**Kick-off: three-shelf service cart for restaurants and canteens**

Our restaurant and canteen customers clear tables by hand or with heavy welded trolleys. They want a light utility service cart with three shelves that one person can push between tables, load with dishes, and sort cutlery and scraps into on the way. We plan for 20,000 a year.

What it must do:

- Carry 35 kg on each shelf, all three at once.
- Take a GN 1/1 container (530 x 325 mm) flat on every shelf, with 240 mm of free height above the lower two.
- Keep a spilled 2 litres on the shelf, on a level floor.
- Carry a container for used cutlery (7 litres or more) and one for scraps (20 litres or more). Each comes off by hand, without tools, for emptying. Neither may take up the shelf space above.
- Stand safely when otherwise empty with 4 kg of scraps aboard.
- Be no longer than 1,000 mm without the containers, and no wider than 480 mm when rolling straight.
- Weigh no more than 12 kg without the containers.
- Be pushed from either end, with the grip 800 to 1,000 mm above the floor. Each end takes a 150 N push and a 250 N lift.
- Stay parked, fully loaded, on a 1:20 ramp. The parking control is worked by foot from one side.
- Stand daily wiping with hot water and detergent.
- Ship knocked down. The customer puts it together with ordinary hand tools.

We have moulding presses, a toolroom and an assembly hall. Our regular suppliers cover sheet metal, tube bending, welding, die casting, extrusion, turning, cold forming, powder coating, plating, anodising, rubber and catalogue hardware.

---

**What the loads come to**

A shelf's 35 kg is 343 N. Dishes are put down hard, so I size each shelf for 425 N. With 90 N in the containers and about 125 N of cart, the total is 3 x 425 + 90 + 125 = 1,490 N. On an uneven floor two casters on a diagonal may carry it all, 745 N each. At the handle I design for a 200 N push and a 300 N lift, above the 150 and 250 N asked.

**Short posts between the shelves**

A welded frame is stiff but cannot ship knocked down. Four full-height tubes could, but the middle shelf would need its own stop or clamp on each. I use eight short posts instead. Each tube ends on a shelf's corner block, so the saw cut sets the shelf spacing: 271 mm of post plus a 52 mm block gives 323 mm. The price is sixteen post ends to join.

The post is a flat oval aluminium tube, 32 x 50 mm with a 1.5 mm wall. Its section is 198 mm², so eight weigh 198 x 271 x 8 x 2.7 g/cm³ = 1.2 kg. The same tube in steel weighs 3.4 kg and would take the estimated 10.8 kg cart past 12. Thinner steel could meet the mass, but its cut ends and bore would need protection from washing.

The casters stand directly under the posts, so load from the upper shelves does not cross the bottom deck.

**Stopping the frame from leaning**

There are no braces, because they would block the shelves. The joints must resist racking. A 200 N push puts 50 N on each of four posts, and 50 x 271 / 2 = 6.8 N·m at each post end.

A moulded plug passes through each corner block and 38 mm into the tube, plus a 3 mm lead-in. A plain sliding plug with 0.6 mm of clearance could rock by 0.6/38, about 4 mm per storey. So the body keeps that clearance, but six crush ribs at each end of the seat stand 0.3 mm over the bore. The plug taps home with a mallet and has no play when new. The two sets of ribs are 28 mm apart and carry 6,800 / 28 = 240 N each.

The plug's middle is tapered and wedges in the block in the same way. One ST5.5 x 16 screw at each tube end takes pull when the cart is lifted. Its boss is open at both sides, so the plug fits either way round. The plugs are glass-filled PP, cored to 3 mm fins round a 3 mm web. Handle plugs are 13 mm longer at the upper end, so they are easy to tell from post plugs.

**A shelf that is also the joint**

A pressed stainless tray would need welded corner sockets and stiffeners. At 60,000 shelves a year, one PP injection moulding includes both, and one tool serves all three tiers.

The tray is 630 x 412 mm outside and 602 x 384 mm inside, with the deck 17 mm below the rim. Beneath the 3.5 mm deck is a grid of ribs, 17.5 mm deep at the rim and 29.5 mm in the middle, where bending is greatest. The long rims carry the load to the posts. Taking half the load on each, 212 x 656 / 8 = 17.4 N·m, which is about 11 MPa in the rim alone; PP yields near 27.

The rim is cored from below and the blocks are cored through, so the tool needs no slides. The sprue sits underneath, at a rib crossing, and leaves the top unmarked.

**Containers outside the shelves**

Two containers standing on a shelf, each 194 mm long, would leave about 214 mm of its 602 mm. They therefore hang outside the ends of the top shelf, under the handles. A moulded hook drops over the rim, and the bin's weight holds it there. Each bin tilts by its own taper until its inner wall hangs upright against the shelf. Lifting it a little over 10 mm frees the hook.

Both are PP with 2.5 mm walls. The cutlery bin is 166 mm deep. The waste bin is 510 mm deep and also leans on the middle shelf.

**Handles with room beneath**

A bent tube would need end fittings to suit the oval joints. At 40,000 a year, I mould legs and bow together in PP. The bow is open underneath for moulding, which alone would let it twist, so ten slanted ribs tie its walls together. Its underside is at least 36 mm above the top block, which lets a bin lift and slide out.

In a 300 N lift each leg's screw bears on 2.5 mm of PP: 150 / (5.5 x 2.5) = 11 MPa. Prying by the bow adds to this and needs a test.

**Casters and parking**

Casters are bought whole: 100 mm wheels, M12 x 25 stems, rated 100 kg against the 76 kg worst case. Two have a total lock of wheel and swivel. Both are on one long side. Each stem screws into a plated steel insert moulded into the caster plug. The insert stands 1.5 mm proud of the plug's lower end, so the stem tightens on steel and not on plastic.

A caster plug with only a flange under the shelf would leave 13 to 17 mm above a pedal that points beneath it, as one of the two does after every straight run. The plug therefore has a shank that holds the shelf 80 mm higher, and 93 to 97 mm stays free for a shoe. The limit on grip height allows 91 mm at most. Where the shank enters the shelf it is bent with about 48 N·m. A third upright fin keeps the stress there near 41 MPa, where two would see 56; glass-filled PP breaks near 70.

**Putting it together**

The factory drives the four caster plugs up through the bottom shelf. The customer then:

1. Screws in the casters with their lock washers.
2. Taps on four posts, the post plugs and the middle shelf.
3. Repeats with four posts, the handle plugs and the top shelf.
4. Taps on the handles, drives twenty screws and hooks on the bins.

The tools are a soft mallet, a 24 mm spanner and a cross screwdriver.

**Check against the brief**

The model that follows doesn't have the changes named below yet. It can be released only once they are made and the tests below are passed.

- **35 kg a shelf:** the casters' rating holds by the sums above, and so does the shelf's rim under a short load. Loaded for long, PP fails below its yield stress. The caster plugs are to be tested: the wheels' 36 mm trail bends them with 745 x 36 = 27 N·m, and a 200 N push, which the same two casters must take, adds 100 x 210 = 21 N·m where they enter the shelf. Sag and the rim's strength under long standing are to be tested too. I estimate 3 mm at once and 9 mm after long standing at 425 N.
- **GN 1/1:** met. The top shelf has about 568 mm between the bin hooks, the others 602 mm.
- **Free height:** met, 273 mm from the rim to the ribs above.
- **Spill:** met, 602 x 384 x 17 mm = 3.9 litres.
- **Containers:** met. Tilted as they hang, they hold about 7.7 and 23.5 litres. Only their hooks reach over the top shelf's deck, about 17 mm at each end, and a GN container still fits between them.
- **Tipping:** met. With the casters swung inward, the wheels touch 292 mm from the middle. The cart resists with 10.8 x 292 = 3,150 kg·mm; bin and scraps, about 5.2 kg at 115 mm outside, make 600.
- **Length:** met, 824 mm over the handles and 870 mm with both brake pedals pointing outward.
- **Width:** met, 420 mm over the axle bolts when rolling straight.
- **Mass:** estimated at 10.8 kg, to be weighed.
- **Grip height:** met, 950 to 980 mm at the middle of the bow and 989 mm at its highest points.
- **Push and lift:** to be tested on the moulded handle, and on the plugs' joints after repeated pushes and hot washing, which may relax their crush ribs.
- **Parking:** the hold is to be tested; the ramp asks for 1,490 / 20 = 75 N. Working it by foot from one side is met after a straight run: the pedal under the shelf has at least 93 mm above it, and a work shoe is about 75 mm high over the toes. It is missed while a caster points straight inward. Its pedal then ends 180 - 107 = 73 mm from the cart's middle line, which is 133 mm in from the edge and behind the shank, and the cart must first be pushed a little lengthwise. A control within reach there too, such as a bar along this side that works both brakes, has to be worked out with the caster's maker.
- **Washing:** to be tested. PP and stainless screws suit it. The posts are still plain aluminium in the model, which alkaline detergent attacks. They must be anodised, and customers told to wash with a near-neutral detergent, because strong alkali attacks that layer too; the zinc-plated casters are the likeliest to rust.
- **Knocked down, hand tools:** met.
- **20,000 a year:** moulding, extrusion and bought casters suit it, but the press hours for 60,000 shelves, 40,000 handles, 40,000 bins and 240,000 plugs have yet to be worked out.

These weak spots stay open. Where no change is named, our customers must be asked whether they can work with them:

- Lifting one end of a fully loaded cart takes 1,490 x 328 / 725 = 670 N, over twice the design lift, and may dent the legs' screw holes. If customers lift it so, the legs need thicker walls there.
- A waste bin brimful of wet scraps brings an empty cart close to tipping. The posts, with their blocks and casters, must move 50 mm outward at each end while the tray keeps its length: 10.8 x 342 = 3,700 kg·mm then resists 24.7 x 65 = 1,600. The cart grows to 970 mm, and the shelf's strength and sag over the longer span have to be worked out again.
- Casters swung sideways stick out past the shelves.
- The caster plugs' shanks have open pockets between their fins, which need a brush as well as a cloth.
- The bins reach almost 100 mm further out than the grips, so whoever pushes has to keep their legs clear of them.
- The brakes have no adjustment for tread wear, so a worn wheel could let a loaded cart go on a ramp. The hold must also be tested on worn treads; if it fails, casters with an adjustable brake must be bought, at a higher price.
- PP gathers to 5 or 6 mm where the shelf's rim meets its blocks, and may sink there.

design.py (build123d, millimetres) builds the pieces and their assembly, and ends with product, the parts list, where each made piece names the folder of its shop programs. Its other words: bodies: what moves as one, the first standing still; joins: how the copies of a body hold; joints: a tree, each at 0 in the pose drawn; stops: copies that meet at the end of a range; followers: pushed along until they touch; rolls: how it runs on the floor; order: each copy with the way it comes from, and how far; show: about six seconds of the product at work; along: threaded on before the wire is fixed; carries: the load of its use; yearly: how many are made in a year; spec: the ratings, loads, sizes and flows of such a product.

FILE: design.py
"""Three-shelf service cart with two hook-on bins and four swivel casters, two of them braked."""
from math import acos, atan2, cos, hypot, radians, sin, tan

from build123d import *


# Frame
shelf_z, shelf_pitch = 210, 323
post_x, post_y = 328, 180
post_w, post_d = 32, 50
post_wall = 1.5
side_draft, core_draft = 1, 0.6
bore_w, bore_d, flat = post_w - 2 * post_wall, post_d - 2 * post_wall, post_d - post_w
corners = [(x, y) for y in (-post_y, post_y) for x in (-post_x, post_x)]  # the near two have the brakes
blocks = [[Pos(x, y, shelf_z + tier * shelf_pitch) * Rot(0, 0, 180 * (x < 0)) for x, y in corners] for tier in range(3)]  # +x points outward
swivel_pose = [0, 0, 0, -30]

# Shelf
tray_l, tray_w, deck_z = 630, 412, 21
rim_h, rim_w, rim_draft = 38, 14, 5
block_w, block_h = 36, 52
line_count, line_pitch, line_w, line_h = 5, 65, 4, 0.5
wall, deck_t, sprue_d = 3, 3.5, 6
rib_t, columns, rows = 2.2, 10, 12  # ribbed underside
belly_h, belly_angle = 12, 10  # the ribs deepen toward the middle
post_l, top_z = shelf_pitch - block_h, shelf_z + 2 * shelf_pitch

# Plugs: each passes through a shelf's corner block, and is driven into the posts or the handle leg that it meets
end_l, leg_end_l, lead, lead_angle = 41, 54, 3, 20
end_play, socket_play = 0.6, 0.2  # of a plug's body in a tube and in a block
grip, crush_r, crush_l = 0.3, 0.75, 10  # over its crush ribs a plug is larger than its bore by the grip
plug_rib, plug_cell_w, plug_step = 3, 16, block_h / 4
socket_w = bore_w + grip + 0.1 + 2 * block_h * tan(radians(core_draft))  # its narrow top passes a plug's end
upper_end, lower_end = Pos(0, 0, block_h), Rot(180, 0, 0)

# One cross screw pins each plug's end, from the cart's outer side
screw_d, screw_l, screw_pitch, screw_head_d, screw_head_h = 5.5, 16, 1.8, 11, 1.8  # ISO 1478 ST5.5
screw_z, screw_hole_d, pilot_d, boss_d = 2 * plug_step, 5.8, 4.3, 11.5

# Steel insert in each caster plug
shank_l, sheath_d, insert_z = 82.5, 26, -84  # the shank makes room for a shoe between pedal and shelf
insert_d, insert_l, insert_af, insert_hex_l = 18, 41, 19, 24
groove_d, groove_z, groove_w = 16, 28, 3
tap_drill, drill_l, tap_l, mouth_l = 10.2, 31, 27, 2.5

# Handle
leg_w, leg_h, cap_r, cap_h = 33, 36, 18, 67
handle_edge_r, handle_draft = 12, 2
bow_angle, shoulder_angle, shoulder_r, throat_r = 18, 50, 94, 36
hump_y, hump_top, hump_under = 90, 81, 48
saddle_top, saddle_under = 72, 42
handle_wall = 3
handle_rib_t = 1.8
zigzag = [(57, 0), (79.5, 42), (49, 81), (67, 117), (14.5, 165)]  # ribs from wall to wall, from the bow's middle to a leg
stay = [(15.5, 172), (62, 145)]  # a second rib from the leg into the shoulder

# Bins; each tilts by its taper, until its inner wall lies on the shelf
cutlery_depth, cutlery_collar, cutlery_taper = 166, 22, 4
waste_depth, waste_collar, waste_taper = 510, 30, 2
bin_l, bin_w, bin_step = 194, 306, 3
bin_r, collar_r, bin_above_rim = 14, 7, 17
foot_inset, foot_h = 15, 8  # the rim that the waste bin stands on
hook_l, hook_w, hook_h = 30, 274, 28
hook_beads, bead_w, bead_h = (7, 14, 27), 3, 1.5
bin_wall, hook_bays, bin_lift = 2.5, 5, 20
hook_z = top_z + rim_h + bin_above_rim
hook_catch = hook_h - bin_above_rim - 1  # the lift over which the hook stays behind the rim

# Casters are bought whole. Their ball races, wheel bearing and return spring are left undrawn
wheel_r, tread_w, tread_r, tread_crown = 50, 28, 5, 1.5
centre_r, centre_w, felloe_t = 35, 30, 5.5
web_t, hub_d, hub_w = 8, 20, 38
axle_d, axle_af, axle_head_h, nut_h = 8, 13, 5.3, 8  # M8 bolt and lock nut
sleeve_d, running_play = 12, 0.2

# Fork; from here on, heights count from the top of its back
crown_z, trail, eye_r = 109, 36, 15
fork_w, fork_t, fork_bend_r = 44, 2.5, 2.5
nose_h, tail_l, ear_r = 9, 86, 5.5
plain_tail_l = 30
axle_z, fork_gap = wheel_r - crown_z, fork_w - 2 * fork_t

# Swivel
cup_z, cup_r, collar_z, collar_af = 1, 4.5, 7, 24
race_d, lower_cup_d, lower_cup_z = 38, 25, -5.2
stem_d, stem_pitch, stem_l, stem_neck = 12, 1.75, 25, 2.5  # ISO M12 x 25
washer_bore, washer_d, washer_t = 13, 20.5, 1  # DIN 6798 A M12
collar_top = shelf_z + insert_z - washer_t - crown_z

# Total-lock brake: the pedal's cams rock the leaf and stop past their centre.
# Its shoe goes 2 mm into the tread, and its tooth rises into the lock ring on the stem
pedal_w, pedal_t, pedal_bend_r, toe_w, toe_r = 33, 2, 1.5, 25, 4
toe_start, toe_rise, toe_angle, toe_end = 12, 6, 45, 27
pivot_x, pivot_z, pivot_d, pivot_shoulder_d = 80, -9, 5, 7  # a shouldered pin
throw, cam_angle, cam_e, cam_r = 45, 8, 15, 2
finger_reach, finger_r, cheek_l = 10.5, 2, 9
rocker_x, rocker_z, rocker_d = 43.5, -11, 4.5  # the leaf's trunnions lie in these holes
leaf_t, leaf_z, leaf_bend_r, leaf_angle, leaf_rock = 1.2, -6.6, 6, 42, 6
shoe_w, shoe_on, tongue_w, tooth_w = 38, 11, 16, 3
ring_r, ring_t, notch_r, notches = 17.5, 2, 13.5, 16
web_z = -fork_t - pivot_z


def belt(circles):
    """Corners (x, y, radius) of an outline laid anticlockwise round circles; a negative radius is a hollow."""
    lines = []
    for (x0, y0, r0), (x1, y1, r1) in zip(circles, circles[1:] + circles[:1]):
        a = atan2(y1 - y0, x1 - x0) - acos((r0 - r1) / hypot(x1 - x0, y1 - y0))
        lines.append((a, x0 * cos(a) + y0 * sin(a) + r0))
    return [((p * sin(b) - q * sin(a)) / sin(b - a), (q * cos(a) - p * cos(b)) / sin(b - a), abs(c[2]))
            for (a, p), (b, q), c in zip(lines[-1:] + lines, lines, circles)]


def rounded(outline):
    """A face from corners (x, y, radius)."""
    with BuildSketch() as face:
        Polygon(*[c[:2] for c in outline], align=None)
        for x, y, r in outline:
            if r:
                fillet(face.vertices().sort_by_distance((x, y, 0))[0], r)
    return face.sketch


def oval(w, z, h, taper=0):
    """A flat oval prism, long in y, from height z; it narrows away from there."""
    with BuildPart() as prism:
        with BuildSketch(Plane.XY.offset(z)):
            SlotOverall(w + flat, w, rotation=90)
        extrude(amount=h, taper=taper)
    return prism.part


def socket(play=0):
    # The tapered passage through a corner block
    return oval(socket_w - play, 0, block_h, core_draft)


def screw_hole():
    # In the outer side of a post or handle leg
    with BuildPart() as hole:
        with BuildSketch(Plane.YZ.offset(bore_w / 2 - 2)):
            Circle(screw_hole_d / 2)
        extrude(amount=3 * wall)
    return hole.part


def make_shelf():
    inner_l, inner_w = tray_l - 2 * rim_w, tray_w - 2 * rim_w
    step_x, step_y = (inner_l + 2 * rib_t) / columns, (inner_w + 2 * rib_t) / rows
    cell_l, cell_w, channel = step_x - rib_t, step_y - rib_t, rim_w - 2 * wall
    spread = 2 * belly_h * tan(radians(core_draft))
    with BuildPart() as shelf:
        with BuildSketch():
            Rectangle(tray_l, tray_w)
            with GridLocations(0, tray_w - rim_w, 1, 2):
                Rectangle(2 * post_x - 2, rim_w)
        extrude(amount=rim_h, taper=side_draft)
        with BuildSketch(Plane.XY.offset(deck_z)):
            RectangleRounded(inner_l, inner_w, 5)
        extrude(amount=rim_h, taper=-rim_draft, mode=Mode.SUBTRACT)
        fillet(shelf.edges().filter_by_position(Axis.Z, deck_z, deck_z), 2)
        fillet(shelf.edges().group_by(Axis.Z)[-1], 1.5)
        with BuildSketch(Plane.XY.offset(deck_z)):
            with GridLocations(0, line_pitch, 1, line_count):
                SlotOverall(inner_l - 8, line_w)
        extrude(amount=line_h, taper=60)
        with GridLocations(2 * post_x, 2 * post_y, 2, 2):
            add(oval(block_w, 0, block_h, side_draft))
            add(socket(), mode=Mode.SUBTRACT)
        # The belly, the cells between its ribs, and the channel inside the rim
        with BuildSketch():
            Rectangle(inner_l, inner_w)
        extrude(amount=-belly_h, taper=90 - belly_angle)
        with BuildSketch(Plane.XY.offset(-belly_h)):
            with GridLocations(step_x, step_y, columns, rows):
                Rectangle(cell_l + spread, cell_w + spread)
        extrude(amount=belly_h + deck_z - deck_t, taper=core_draft, mode=Mode.SUBTRACT)
        with BuildSketch():
            with GridLocations(step_x, tray_w - rim_w, columns, 2):
                Rectangle(cell_l, channel)
            with GridLocations(tray_l - rim_w, step_y, 2, rows):
                Rectangle(channel, cell_w)
            with GridLocations(tray_l - rim_w + 3, tray_w - rim_w, 2, 2):
                Rectangle(channel + 2, channel)
            with GridLocations(2 * post_x, 2 * post_y, 2, 2):
                SlotOverall(block_w + flat, block_w, rotation=90, mode=Mode.SUBTRACT)
        extrude(amount=rim_h - wall, taper=side_draft, mode=Mode.SUBTRACT)
        with BuildSketch(Plane.XY.offset(-belly_h)):
            Circle(sprue_d / 2)
        extrude(amount=belly_h + deck_z - deck_t, taper=-core_draft)
    return shelf.part


def make_post():
    with BuildPart() as post:
        with BuildSketch():
            SlotOverall(post_d, post_w, rotation=90)
            SlotOverall(bore_d, bore_w, rotation=90, mode=Mode.SUBTRACT)
        extrude(amount=post_l)
        with Locations((0, 0, screw_z), (0, 0, post_l - screw_z)):
            add(screw_hole(), mode=Mode.SUBTRACT)
    return post.part


def ribbed(form, w, length, taper):
    """A length of plug for a bore of width w: cored from both sides to fins round a web, with six crush ribs at each end of its seat."""
    cells = int((length + lead) / plug_step)
    with BuildPart() as rib:
        with BuildSketch(Plane.XZ):
            Trapezoid(crush_l, crush_r, 30, align=Align.MIN, rotation=90)
        revolve(axis=Axis.Z)
    with BuildPart() as part:
        add(form)
        with BuildSketch(Plane.YZ.offset(wall / 2)):
            with Locations((0, cells * plug_step / 2)), GridLocations(plug_cell_w + plug_rib, plug_step, 3, cells):
                Rectangle(plug_cell_w, plug_step - plug_rib)
        mirror(extrude(amount=post_w, taper=-core_draft, mode=Mode.SUBTRACT), Plane.YZ, mode=Mode.SUBTRACT)
        with PolarLocations(flat / 2, 2, start_angle=90), PolarLocations((w + grip) / 2 - crush_r, 3, -87, 174, endpoint=True):
            with Locations(Rot(0, -taper, 0)), Locations((0, 0, 0), (0, 0, length - crush_l)):
                add(rib.part)
    return part.part


def plug_end(length=end_l, taper=0):
    """An end with a lead-in. Its screw boss reaches the tube's wall and is open at both sides, so that it fits either way round."""
    slope, seat = tan(radians(taper)), length - lead
    form = oval(bore_w - end_play, 0, seat, taper) + oval(bore_w - end_play - 2 * seat * slope, seat, lead, lead_angle)
    with BuildPart() as end:
        add(ribbed(form, bore_w, seat, taper))
        with BuildSketch(Plane.YZ * Pos(0, screw_z)):
            Circle(boss_d / 2)
        extrude(amount=bore_w / 2 - screw_z * slope, both=True, taper=core_draft)
        with BuildSketch(Plane.YZ * Pos(0, screw_z)):
            Circle(pilot_d / 2)
        extrude(amount=post_w / 2, both=True, taper=-core_draft, mode=Mode.SUBTRACT)
    return end.part


def make_plug(foot, head):
    # A taper that wedges in the corner block, between a foot and a head
    bottom, top = foot.bounding_box().min.Z, block_h + head.bounding_box().max.Z
    with BuildPart() as plug:
        add([foot, ribbed(socket(socket_play), socket_w, block_h, core_draft), upper_end * head])
        with BuildSketch(Plane.YZ):
            with Locations((0, (bottom + top) / 2)):
                Rectangle(2 * post_d, top - bottom)
        extrude(amount=post_w, both=True, taper=core_draft, mode=Mode.INTERSECT)
    return plug.part


def make_post_plug():
    return make_plug(lower_end * plug_end(), plug_end())


def make_handle_plug():
    # Its upper end has the taper of a handle's leg, and is plainly longer than a post's
    return make_plug(lower_end * plug_end(), plug_end(leg_end_l, core_draft))


def make_caster_insert(bored=True):
    # A blind M12 nut: its hexagon takes the spanner's torque and its groove the pull
    with BuildPart() as insert:
        with BuildSketch():
            RegularPolygon(insert_af / 2, 6, major_radius=False)
        extrude(amount=insert_hex_l)
        with BuildSketch(Plane.XZ):
            Rectangle(insert_d / 2, insert_l, align=Align.MIN)
            with Locations((groove_d / 2, groove_z)):
                Rectangle(insert_d, groove_w, align=Align.MIN, mode=Mode.SUBTRACT)
        revolve(axis=Axis.Z)
        if bored:
            with BuildSketch(Plane.XZ):
                Rectangle(washer_bore / 2, mouth_l, align=Align.MIN)
                Rectangle(stem_d / 2, tap_l, align=Align.MIN)
                Polygon((0, 0), (tap_drill / 2, 0), (tap_drill / 2, drill_l), (0, drill_l + 0.3 * tap_drill), align=None)
            revolve(axis=Axis.Z, mode=Mode.SUBTRACT)
    return insert.part


def make_caster_plug():
    # Moulded round its insert, which stands proud of the shank so that the stem tightens on steel
    middle = shank_l / 2
    with BuildPart() as shank:  # cored from both sides, like the rest of the plug
        add(oval(block_w - 2, 0, -shank_l))
        with BuildSketch(Plane.YZ.offset(wall / 2)):
            with Locations((0, -middle)), GridLocations(plug_cell_w + plug_rib, middle - plug_rib / 2, 3, 2):
                Rectangle(plug_cell_w, middle - 1.5 * plug_rib)
        mirror(extrude(amount=post_w, taper=-core_draft, mode=Mode.SUBTRACT), Plane.YZ, mode=Mode.SUBTRACT)
    with BuildPart() as plug:
        add(make_plug(shank.part, plug_end()))
        with BuildSketch(Plane.YZ):  # a third upright fin, where the plug is bent most
            with Locations((0, (block_h - middle) / 2)):
                Rectangle(plug_rib, block_h + middle)
        extrude(amount=post_w / 2 - 2, both=True, taper=core_draft)
        with Locations((0, 0, -middle)):
            Cylinder(sheath_d / 2, middle - 1, align=(Align.CENTER, Align.CENTER, Align.MAX))
        add(Pos(0, 0, insert_z) * make_caster_insert(bored=False), mode=Mode.SUBTRACT)
    return plug.part


def handle_plan(inset):
    """Round caps over the legs, shoulders, and a shallow bow between them."""
    end_y = post_y + flat / 2
    with BuildSketch() as plan:
        with BuildLine():
            back = Line((-cap_r, 2 * post_y - end_y), (-cap_r, end_y))
            cap = JernArc(back @ 1, (0, 1), cap_r, shoulder_angle + bow_angle - 180)
            shoulder = JernArc(cap @ 1, cap % 1, shoulder_r, -shoulder_angle)
            heel = JernArc(back @ 0, (0, -1), cap_r, 90)
            throat = JernArc(heel @ 1, heel % 1, throat_r, bow_angle - 90)
            for arc in (shoulder, throat):
                RadiusArc(arc @ 1, ((arc @ 1).X, -(arc @ 1).Y), (arc @ 1).Y / sin(radians(bow_angle)))
            mirror([back, cap, shoulder, heel, throat], about=Plane.XZ)
        make_face()
        if inset:
            offset(amount=-inset)
    return plan.sketch


def below_wave(ends, hump, saddle):
    """All that lies under a line which is level over the legs, rises to two humps and dips between them."""
    level_y, far = post_y - flat / 2 - cap_r - 0.5, 400
    with BuildPart() as part:
        with BuildSketch(Plane.YZ):
            with BuildLine():
                Spline((-level_y, ends), (-hump_y, hump), (0, saddle), (hump_y, hump), (level_y, ends), tangents=[(1, 0)] * 5)
                Polyline((level_y, ends), (far, ends), (far, -far), (-far, -far), (-far, ends), (-level_y, ends))
            make_face()
        extrude(amount=far, both=True)
    return part.part


def handle_form(inset):
    with BuildPart() as form:
        with BuildSketch(Plane.XY.offset(leg_h)):
            add(handle_plan(inset))
        extrude(amount=hump_top)
        draft(form.faces().filter_by(Plane.XY, reverse=True), Plane.XY.offset(leg_h), handle_draft)
        add(below_wave(cap_h - inset, hump_top - inset, saddle_top - inset), mode=Mode.INTERSECT)
        fillet(form.edges().filter_by(lambda e: e.bounding_box().min.Z > leg_h + 1), handle_edge_r - inset)
    return form.part


def make_handle():
    legs = GridLocations(0, 2 * post_y, 1, 2)
    bore, inside = oval(bore_w, 0, cap_h, core_draft), handle_form(handle_wall)
    with BuildPart() as room:  # open underside; slanted ribs keep the bow from twisting
        add(inside)
        for ends in [*zip(zigzag, zigzag[1:]), stay]:
            with BuildSketch(Plane.XY.offset(leg_h)):
                with BuildLine():
                    Line(ends)
                trace(line_width=handle_rib_t)
            mirror(extrude(amount=hump_top, taper=-core_draft, mode=Mode.SUBTRACT), Plane.XZ, mode=Mode.SUBTRACT)
        with legs:
            add(oval(leg_w, 0, cap_h, -core_draft) - bore, mode=Mode.SUBTRACT)
    with BuildPart() as handle:
        add(handle_form(0))
        add(room.part, mode=Mode.SUBTRACT)
        add(below_wave(leg_h, hump_under, saddle_under), mode=Mode.SUBTRACT)
        with legs:
            add(oval(leg_w, 0, leg_h, -core_draft) - bore)
            add(Pos(0, 0, screw_z) * screw_hole(), mode=Mode.SUBTRACT)
    return handle.part


def tub(step, inset, depth, taper):
    """A tapered block under a bin's rim; the wall toward the cart, at x = 0, has no step."""
    with BuildPart() as form:
        with BuildSketch():
            with Locations(((bin_l - step) / 2, 0)):
                Rectangle(bin_l - step - 2 * inset, bin_w - 2 * step - 2 * inset)
        extrude(amount=inset - depth, taper=taper)
        levels = form.edges().group_by(Axis.Z)
        fillet(levels[1] + levels[0] if step else levels[1], (bin_r if step else collar_r) - inset)
    return form.part


def bin_hook(tilt):
    """A channel along the rim. Its cross ribs sit on the shelf's rim and catch behind it."""
    bay, root = (hook_w - 2 * wall + rib_t) / hook_bays, bin_wall - 0.2
    catch = -rim_w + (rim_h - deck_z) * tan(radians(rim_draft))
    with BuildPart() as hook:
        with BuildSketch():
            with Locations(((root - hook_l) / 2, 0)):
                Rectangle(hook_l + root, hook_w)
        extrude(amount=-hook_h, taper=core_draft)
        with BuildSketch(Plane.XY.offset(-hook_h)):  # bays between the ribs
            with Locations((wall - hook_l, 0)), GridLocations(0, bay, 1, hook_bays):
                Rectangle(2 * hook_l, bay - rib_t, align=(Align.MIN, Align.CENTER))
        extrude(amount=hook_h - bin_wall, taper=core_draft, mode=Mode.SUBTRACT)
        with BuildSketch(Plane.XZ):
            Polygon((catch, -bin_above_rim), (catch - hook_h * tan(radians(rim_draft)), -bin_above_rim - hook_h),
                    (hook_l, -bin_above_rim - hook_h), (hook_l, -bin_above_rim), align=None, rotation=tilt)
        extrude(amount=hook_w, both=True, mode=Mode.SUBTRACT)
        with BuildSketch():
            with Locations(*[(-x, 0) for x in hook_beads]):
                SlotOverall(hook_w - 4, bead_w, rotation=90)
        extrude(amount=bead_h, taper=25)
    return hook.part


def make_bin(depth, collar, taper):
    with BuildPart() as part:
        add(tub(0, 0, collar, taper))
        add(tub(bin_step, 0, depth, taper))
        add(bin_hook(taper))
        add(tub(0, bin_wall, collar, taper), mode=Mode.SUBTRACT)
        add(tub(bin_step, bin_wall, depth, taper), mode=Mode.SUBTRACT)
    return part.part


def make_cutlery_bin():
    return make_bin(cutlery_depth, cutlery_collar, cutlery_taper)


def make_waste_bin():
    inset = foot_inset + waste_depth * tan(radians(waste_taper))
    foot_l, foot_w = bin_l - bin_step - 2 * inset, bin_w - 2 * bin_step - 2 * inset
    with BuildPart() as part:
        add(make_bin(waste_depth, waste_collar, waste_taper))
        with BuildSketch(Plane.XY.offset(-waste_depth)):
            with Locations(((bin_l - bin_step) / 2, 0)):
                RectangleRounded(foot_l, foot_w, collar_r)
                RectangleRounded(foot_l - 2 * rib_t, foot_w - 2 * rib_t, collar_r - rib_t, mode=Mode.SUBTRACT)
                Circle(sprue_d / 2)  # the sprue's stub props the floor
        extrude(amount=-foot_h, taper=side_draft)
    return part.part


# Bought parts
def make_wheel_centre():
    with BuildPart() as centre:
        with BuildSketch(Plane.XZ):  # web, hub and felloe
            Rectangle(centre_r, web_t, align=(Align.MIN, Align.CENTER))
            Rectangle(hub_d / 2, hub_w, align=(Align.MIN, Align.CENTER))
            with Locations((centre_r, 0)):
                Rectangle(felloe_t, centre_w, align=(Align.MAX, Align.CENTER))
        revolve(axis=Axis.Z)
        fillet(centre.edges().filter_by(GeomType.CIRCLE).filter_by(lambda e: abs(abs(e.center().Z) - web_t / 2) < 0.01), 2)
        Hole((sleeve_d + running_play) / 2)
    return centre.part


def make_tyre():
    with BuildPart() as tyre:
        with BuildSketch(Plane.XZ) as section:
            with BuildLine():
                tread = ThreePointArc((wheel_r - tread_crown, -tread_w / 2), (wheel_r, 0), (wheel_r - tread_crown, tread_w / 2))
                Polyline(tread @ 1, (centre_r, tread_w / 2), (centre_r, -tread_w / 2), tread @ 0)
            make_face()
            fillet(section.vertices().group_by(Axis.X)[-1], tread_r)
        revolve(axis=Axis.Z)
    return tyre.part


def hexagon(af, h):
    with BuildPart() as part:
        with BuildSketch():
            RegularPolygon(af / 2, 6, major_radius=False)
        extrude(amount=h)
        with BuildSketch(Plane.XZ):
            Polygon((0, 0), (af / 2, 0), (0.6 * af, 0.06 * af), (0.6 * af, h - 0.06 * af), (af / 2, h), (0, h), align=None)
        revolve(axis=Axis.Z, mode=Mode.INTERSECT)
    return part.part


def fork_form(inset):
    """The outside of a fork before trimming, or with an inset its inside: round nose and flat back."""
    r = fork_w / 2 - inset
    with BuildPart() as form:
        with BuildSketch(Plane.XY.offset(-inset)):
            Circle(r)
            Rectangle(tail_l + 5, 2 * r, align=(Align.MIN, Align.CENTER))
        extrude(amount=axle_z - eye_r - 10)
        fillet(form.edges().group_by(Axis.Z)[-1].sort_by(Axis.X)[:-1], fork_bend_r + fork_t - inset)
    return form.part


def fork_side(braked):
    """Corners of a leg as seen from the side."""
    front, back = -fork_w / 2 - 1, trail + eye_r
    nose = [(front, 1, 0), (front, -nose_h, 0), (front + 3, -nose_h - 4, -4)]
    tail = [(back + 10, -33, -10), (pivot_x, pivot_z, ear_r)] if braked else [(back - 20, -36, 20)]
    end = tail_l if braked else plain_tail_l
    return belt([*nose, (trail, axle_z, eye_r), *tail, (end, -6, 0), (end, 1, 0)])

def make_fork(braked=False):
    """With its axle, and on a braked one the pedal's pin."""
    with BuildPart() as fork:
        add(fork_form(0) - fork_form(fork_t))
        with BuildSketch(Plane.XZ):
            add(rounded(fork_side(braked)))
        extrude(amount=fork_w, both=True, mode=Mode.INTERSECT)
        Hole((stem_d + running_play) / 2)
        with Locations(Plane.XZ * Pos(trail, axle_z)):
            Cylinder(sleeve_d / 2, fork_gap)
            add(Pos(0, 0, fork_w / 2) * hexagon(axle_af, axle_head_h))
            add(Pos(0, 0, -fork_w / 2 - nut_h) * hexagon(axle_af, nut_h))
            Cylinder(axle_d / 2, fork_w / 2 + nut_h + 3, align=(Align.CENTER, Align.CENTER, Align.MAX))
        if braked:
            with Locations(Plane.XZ * Pos(rocker_x, rocker_z)):
                Hole(rocker_d / 2)
            with Locations(Plane.XZ * Pos(pivot_x, pivot_z)):
                Cylinder(pivot_shoulder_d / 2, fork_w + 2)
                Cylinder(pivot_shoulder_d / 2 + 1, pedal_w + 2 * running_play, mode=Mode.SUBTRACT)
                Cylinder(pivot_d / 2, fork_w)
    return fork.part


def make_brake_fork():
    return make_fork(braked=True)


def make_stem():
    """The caster's fixed part: M12 x 25 stem, collar for a 24 mm spanner, and the kingpin with a race cup above and below the fork's crown."""
    with BuildPart() as stem:
        with BuildSketch(Plane.XZ) as section:
            for d, low, high in ((fork_w, cup_z, collar_z), (race_d, running_play / 4, cup_z), (lower_cup_d, lower_cup_z, -fork_t - running_play / 4),
                                 (stem_d, lower_cup_z - 2, collar_top + stem_l)):
                with Locations((0, low)):
                    Rectangle(d / 2, high - low, align=Align.MIN)
            fillet(section.vertices().sort_by_distance((fork_w / 2, collar_z, 0))[0], cup_r)
        revolve(axis=Axis.Z)
        chamfer(stem.edges().group_by(Axis.Z)[-1], 1)
        add(Pos(0, 0, collar_z) * hexagon(collar_af, collar_top - collar_z))
    return stem.part

def make_lock_ring():
    # Fast on the lower cup of a braked caster
    with BuildPart() as ring:
        with BuildSketch():
            Circle(ring_r)
            Circle(lower_cup_d / 2, mode=Mode.SUBTRACT)
            with PolarLocations(notch_r, notches):
                Rectangle(ring_r, tooth_w + running_play, align=(Align.MIN, Align.CENTER), mode=Mode.SUBTRACT)
        extrude(amount=ring_t)
    return ring.part


def make_pedal():
    # With the pedal down, a finger on each cheek lies under the flat of the fork's back
    finger = Vector(-finger_reach, web_z - finger_r).rotate(Axis.Z, throw)
    cam = Vector(0, -cam_e).rotate(Axis.Z, -cam_angle)
    cheek = belt([(0, web_z, 0), (finger.X, finger.Y, finger_r), (cam.X, cam.Y, cam_r), (cheek_l - 3, 0, 3), (cheek_l, web_z, 0)])
    with BuildPart() as pedal:
        with BuildSketch(Plane.YZ):
            with Locations((0, web_z - pedal_w / 2)):
                RectangleRounded(pedal_w, pedal_w, pedal_bend_r + pedal_t)
                RectangleRounded(pedal_w - 2 * pedal_t, pedal_w - 2 * pedal_t, pedal_bend_r, mode=Mode.SUBTRACT)
        extrude(amount=toe_end, both=True)
        with BuildSketch(Plane.XZ):
            add(rounded(cheek))
            Circle((pivot_d + running_play) / 2, mode=Mode.SUBTRACT)
        extrude(amount=pedal_w, both=True, mode=Mode.INTERSECT)
        with BuildSketch(Plane.XZ):  # the toe tab steps up behind the fork
            z, ramp = web_z - pedal_t / 2, toe_rise / tan(radians(toe_angle))
            with BuildLine():
                FilletPolyline((cheek_l, z), (toe_start, z), (toe_start + ramp, z + toe_rise), (toe_end, z + toe_rise), radius=2 * pedal_t)
            trace(line_width=pedal_t)
        extrude(amount=toe_w / 2, both=True)
        fillet(pedal.edges().group_by(Axis.X)[-1].filter_by(Axis.Z), toe_r)
    return pedal.part


def make_brake_leaf():
    # A rocker of spring steel. If its tooth lands between two notches, the tongue bends until the caster has turned to the next
    a = radians(leaf_angle)
    drop = cam_r + cam_e * cos(radians(leaf_angle - cam_angle)) + leaf_t / 2
    knee = pivot_x - (drop + (leaf_z - pivot_z) * cos(a)) / sin(a)
    tip = (pivot_x - drop * sin(a) + shoe_on * cos(a), pivot_z - drop * cos(a) - shoe_on * sin(a))
    with BuildPart() as leaf:
        with BuildSketch(Plane.XZ):
            with BuildLine():
                FilletPolyline((rocker_x - rocker_d, leaf_z), (knee, leaf_z), tip, radius=leaf_bend_r + leaf_t / 2)
            trace(line_width=leaf_t)
        extrude(amount=shoe_w / 2, both=True)
        with BuildSketch(Plane.XY.offset(leaf_z)):
            for start, w in ((ring_r + 1, tongue_w), (notch_r + 0.5, tooth_w)):
                with Locations((start, 0)):
                    Rectangle(rocker_x - start, w, align=(Align.MIN, Align.CENTER))
        extrude(amount=leaf_t / 2, both=True)
        with Locations(*[Plane.XZ.offset(side * (shoe_w - leaf_t) / 2) * Pos(rocker_x, rocker_z) for side in (1, -1)]):
            Box(2 * rocker_d, 2 * (leaf_z - rocker_z), leaf_t)
        for side in (1, -1):
            with BuildSketch(Plane.XZ.offset(side * shoe_w / 2)):
                with Locations((rocker_x, rocker_z)):
                    Circle((rocker_d - running_play) / 2)
            extrude(amount=side * (fork_w - shoe_w) / 2)
    return leaf.part


def make_lock_washer():  # DIN 6798 A, drawn without its teeth
    with BuildPart() as washer:
        Cylinder(washer_d / 2, washer_t, align=(Align.CENTER, Align.CENTER, Align.MIN))
        Hole(washer_bore / 2)
    return washer.part


def make_screw():
    with BuildPart() as screw:
        Cylinder(screw_head_d / 2, screw_head_h, align=(Align.CENTER, Align.CENTER, Align.MIN))
        fillet(screw.edges().group_by(Axis.Z)[-1], screw_head_h - 0.3)
        Cylinder(screw_d / 2, screw_l, align=(Align.CENTER, Align.CENTER, Align.MAX))
        chamfer(screw.edges().group_by(Axis.Z)[0], 1.5)
        with BuildSketch(Plane.XY.offset(screw_head_h)):  # cross recess
            Rectangle(screw_d, 1)
            Rectangle(1, screw_d)
        extrude(amount=-screw_head_h, mode=Mode.SUBTRACT)
    return screw.part


if __name__ == "__main__":
    shelf, post, handle = make_shelf(), make_post(), make_handle()
    post_plug, handle_plug, caster_plug, insert = make_post_plug(), make_handle_plug(), make_caster_plug(), make_caster_insert()
    fork, brake_fork, stem, ring = make_fork(), make_brake_fork(), make_stem(), make_lock_ring()
    centre, tyre, pedal, leaf = make_wheel_centre(), make_tyre(), make_pedal(), make_brake_leaf()
    lock_washer, screw = make_lock_washer(), make_screw()
    posts = [b * upper_end for b in blocks[0] + blocks[1]]
    leg_x = leg_w / 2 + (screw_z + screw_head_d / 2) * tan(radians(core_draft))
    seats = [p * Pos(post_w / 2, 0, z) for z in (screw_z, post_l - screw_z) for p in posts] + [b * upper_end * Pos(leg_x, 0, screw_z) for b in blocks[2]]
    crowns = [Pos(x, y, crown_z) * Rot(0, 0, turn) for (x, y), turn in zip(corners, swivel_pose)]
    axles = [c * Pos(trail, 0, axle_z) * Rot(90, 0, 0) for c in crowns]
    hung = Pos(tray_l / 2, 0, hook_z)
    assembly = Compound(children=[
        *[Pos(0, 0, shelf_z + tier * shelf_pitch) * shelf for tier in range(3)],  # Shelf
        *[p * post for p in posts],  # Post
        *[b * post_plug for b in blocks[1]],  # Post plug
        *[b * handle_plug for b in blocks[2]],  # Handle plug
        *[Rot(0, 0, turn) * Pos(post_x, 0, top_z + block_h) * handle for turn in (180, 0)],  # Handle
        Rot(0, 0, 180) * hung * Rot(0, cutlery_taper, 0) * make_cutlery_bin(),  # Cutlery bin-1
        hung * Rot(0, waste_taper, 0) * make_waste_bin(),  # Waste bin-1
        *[b * caster_plug for b in blocks[0]],  # Caster plug
        *[b * Pos(0, 0, insert_z) * insert for b in blocks[0]],  # Caster insert
        *[s * Rot(0, 90, 0) * screw for s in seats],  # Screw
        *[c * Pos(0, 0, collar_top) * lock_washer for c in crowns],  # Lock washer
        *[c * stem for c in crowns],  # Stem
        *[c * brake_fork for c in crowns[:2]],  # Brake fork
        *[c * fork for c in crowns[2:]],  # Fork
        *[a * centre for a in axles],  # Wheel centre
        *[a * tyre for a in axles],  # Tyre
        *[c * Pos(pivot_x, 0, pivot_z) * pedal for c in crowns[:2]],  # Pedal
        *[c * leaf for c in crowns[:2]],  # Brake leaf
        *[c * Pos(0, 0, lower_cup_z) * ring for c in crowns[:2]],  # Lock ring
    ])


def copies(name, first, count):
    return [f"{name}-{first + k}" for k in range(count)]


def put(names, way, travel):
    return {"put": names, "from": way, "travel": travel}


def swivelled(angle):
    return {f"swivel {n}": angle - turn for n, turn in enumerate(swivel_pose, 1)}


def made(name, material, finish, **more):
    return {name: {"folder": name.lower().replace(" ", "_"), "material": material, "finish": finish, **more}}


def caster(name, material, finish, **more):
    unit = "swivel caster, 100 mm TPR wheel, stem M12 x 25, 100 kg; a set of four, two with total-lock brake (wheel and swivel)"
    return {name: {"bought": unit, "material": material, "finish": finish, **more}}


UP, DOWN, FAR, LEFT, RIGHT = [0, 0, 1], [0, 0, -1], [0, 1, 0], [-1, 0, 0], [1, 0, 0]
bodies, joins, joints, stops, followers, order, casters = {"frame": ["Shelf-1"]}, [], [], [], [], [], []

for n, (x, y) in enumerate(corners, 1):
    fork_name = f"Brake fork-{n}" if n <= 2 else f"Fork-{n - 2}"
    axle = Pos(x, y, wheel_r) * Rot(0, 0, swivel_pose[n - 1]) * Pos(trail, 0, 0)
    bodies[f"fork {n}"] = [fork_name]
    bodies[f"wheel {n}"] = [f"Wheel centre-{n}", f"Tyre-{n}"]
    joins += [[f"Caster plug-{n}", f"Caster insert-{n}", "overmould"]]
    # Each shelf's block is wedged on its plug, between a shank or post below and a post or handle above
    tiers = {"Caster plug": ["Shelf-1", f"Post-{n}"], "Post plug": [f"Post-{n}", "Shelf-2", f"Post-{n + 4}"],
             "Handle plug": [f"Post-{n + 4}", "Shelf-3", f"Handle-{2 - n % 2}"]}
    joins += [[f"{plug_name}-{n}", other, "press"] for plug_name, others in tiers.items() for other in others]
    joints += [{"name": f"swivel {n}", "type": "hinge", "on": "frame", "moves": f"fork {n}", "at": [x, y, crown_z], "axis": UP},
               {"name": f"wheel {n}", "type": "hinge", "on": f"fork {n}", "moves": f"wheel {n}", "at": axle.position, "axis": Plane(axle).y_dir}]
    unit = [f"Stem-{n}", fork_name, *bodies[f"wheel {n}"]]
    if n <= 2:
        bodies[f"pedal {n}"], bodies[f"leaf {n}"] = [f"Pedal-{n}"], [f"Brake leaf-{n}"]
        joints += [{"name": f"brake {n}", "type": "hinge", "on": f"fork {n}", "moves": f"pedal {n}", "at": [x + pivot_x, y, crown_z + pivot_z],
                    "axis": FAR, "range": [0, throw], "holds_by": [f"Brake leaf-{n}", f"Pedal-{n}"]},
                   {"name": f"leaf {n}", "type": "hinge", "on": f"fork {n}", "moves": f"leaf {n}", "at": [x + rocker_x, y, crown_z + rocker_z],
                    "axis": FAR, "range": [0, leaf_rock + 0.5]}]
        stops += [{"joint": f"brake {n}", "at": at, "between": [f"Pedal-{n}", fork_name]} for at in (0, throw)]
        followers += [{"joint": f"leaf {n}", "between": [f"Brake leaf-{n}", f"Pedal-{n}"], "toward": -1}]
        unit += [f"Pedal-{n}", f"Brake leaf-{n}", f"Lock ring-{n}"]
    # The caster plug is moulded in place over its insert
    order += [{"group": f"plug {n}", "steps": [{"put": [f"Caster insert-{n}"]}, put([f"Caster plug-{n}"], UP, 50)]}]
    casters += [put([f"Lock washer-{n}"], DOWN, 10), put(unit, DOWN, 30)]

order += [{"put": ["Shelf-1"]}, *[put([f"@plug {n}"], DOWN, 100) for n in range(1, 5)], *casters]
for tier, plug_name in ((1, "Post plug"), (2, "Handle plug")):
    order += [put(copies("Post", 4 * tier - 3, 4), UP, 50), put(copies(plug_name, 1, 4), UP, 50), put([f"Shelf-{tier + 1}"], UP, 130)]
screws = copies("Screw", 1, 20)
order += [put(["Handle-1", "Handle-2"], UP, 60), put(screws[::2], LEFT, 20), put(screws[1::2], RIGHT, 20)]
# A bin hangs by its weight; a hand lifts it until the hook is free and then draws it outward. The slide is that lift alone
for name, side in (("Cutlery bin", -1), ("Waste bin", 1)):
    bodies[name.lower()] = [f"{name}-1"]
    joints += [{"name": name.lower(), "type": "slide", "on": "frame", "moves": name.lower(), "at": [side * tray_l / 2, 0, hook_z],
                "axis": UP, "range": [0, hook_catch], "lifts_off": True, "holds_by": "hand"}]
    stops += [{"joint": name.lower(), "at": 0, "between": [f"{name}-1", "Shelf-3"]}]
order += [{"put": ["Cutlery bin-1"], "path": [[0, 0, bin_lift], [-150, 0, 0]]}, {"put": ["Waste bin-1"], "path": [[0, 0, bin_lift], [150, 0, 0]]}]

product = {
    "name": "Three-shelf service cart with two bins",
    "yearly": 20000,
    "pieces": {
        **made("Shelf", "PP", "black plastic"),
        **made("Post", "aluminium 6063-T6", "aluminium"),
        **made("Post plug", "PP-GF30", "black plastic"),
        **made("Handle plug", "PP-GF30", "black plastic"),
        **made("Caster plug", "PP-GF30", "black plastic"),
        **made("Caster insert", "cold-heading steel C10C", "zinc steel",
               threads=[{"male": False, "d": stem_d, "pitch": stem_pitch, "from": [0, 0, mouth_l], "to": [0, 0, tap_l]}]),
        **made("Handle", "PP", "black plastic"),
        **made("Cutlery bin", "PP", "black plastic"),
        **made("Waste bin", "PP", "black plastic"),
        "Screw": {"bought": f"pancake head tapping screw ST{screw_d} x {screw_l}, cross recess", "material": "stainless steel 304", "finish": "stainless steel",
                  "threads": [{"male": True, "d": screw_d, "pitch": -screw_pitch, "from": [0, 0, 0], "to": [0, 0, -screw_l]}]},
        "Lock washer": {"bought": "serrated lock washer DIN 6798 A M12", "material": "spring steel", "finish": "zinc steel"},
        **caster("Stem", "steel", "zinc steel",
                 threads=[{"male": True, "d": stem_d, "pitch": stem_pitch, "from": [0, 0, collar_top + stem_neck], "to": [0, 0, collar_top + stem_l]}]),
        **caster("Brake fork", "steel", "zinc steel"),
        **caster("Fork", "steel", "zinc steel"),
        **caster("Wheel centre", "PP", "#b9b070 plastic"),
        **caster("Tyre", "TPE", "#9fb9bf plastic"),
        **caster("Pedal", "steel", "zinc steel"),
        **caster("Brake leaf", "spring steel", "blackened steel"),
        **caster("Lock ring", "steel", "zinc steel"),
    },
    "bodies": bodies, "joins": joins, "joints": joints, "stops": stops, "followers": followers, "order": order,
    "rolls": {"along": LEFT, "wheels": [[f"wheel {n}", f"Tyre-{n}"] for n in range(1, 5)]},
    "carries": [{"on": [f"Shelf-{n}"], "newtons": 425} for n in (1, 2, 3)] + [{"on": ["Waste bin-1"], "newtons": 50}, {"on": ["Cutlery bin-1"], "newtons": 40}],
    "show": [{"move": swivelled(0), "seconds": 0.3},
             {"move": {"roll": 350}, "seconds": 1.7},
             {"move": swivelled(180), "seconds": 1},
             {"move": swivelled(360), "seconds": 1},
             {"move": {"brake 1": throw, "brake 2": throw}, "seconds": 1},
             {"move": {"cutlery bin": hook_catch, "waste bin": hook_catch}, "seconds": 0.5},
             {"move": {"cutlery bin": 0, "waste bin": 0}, "seconds": 0.5}],
    "spec": {"loads": [{"on": "Handle-2", "newtons": 200, "way": LEFT}, {"on": "Handle-2", "newtons": 300, "way": UP}, {"joint": "brake 2", "newtons": 250}]},
}
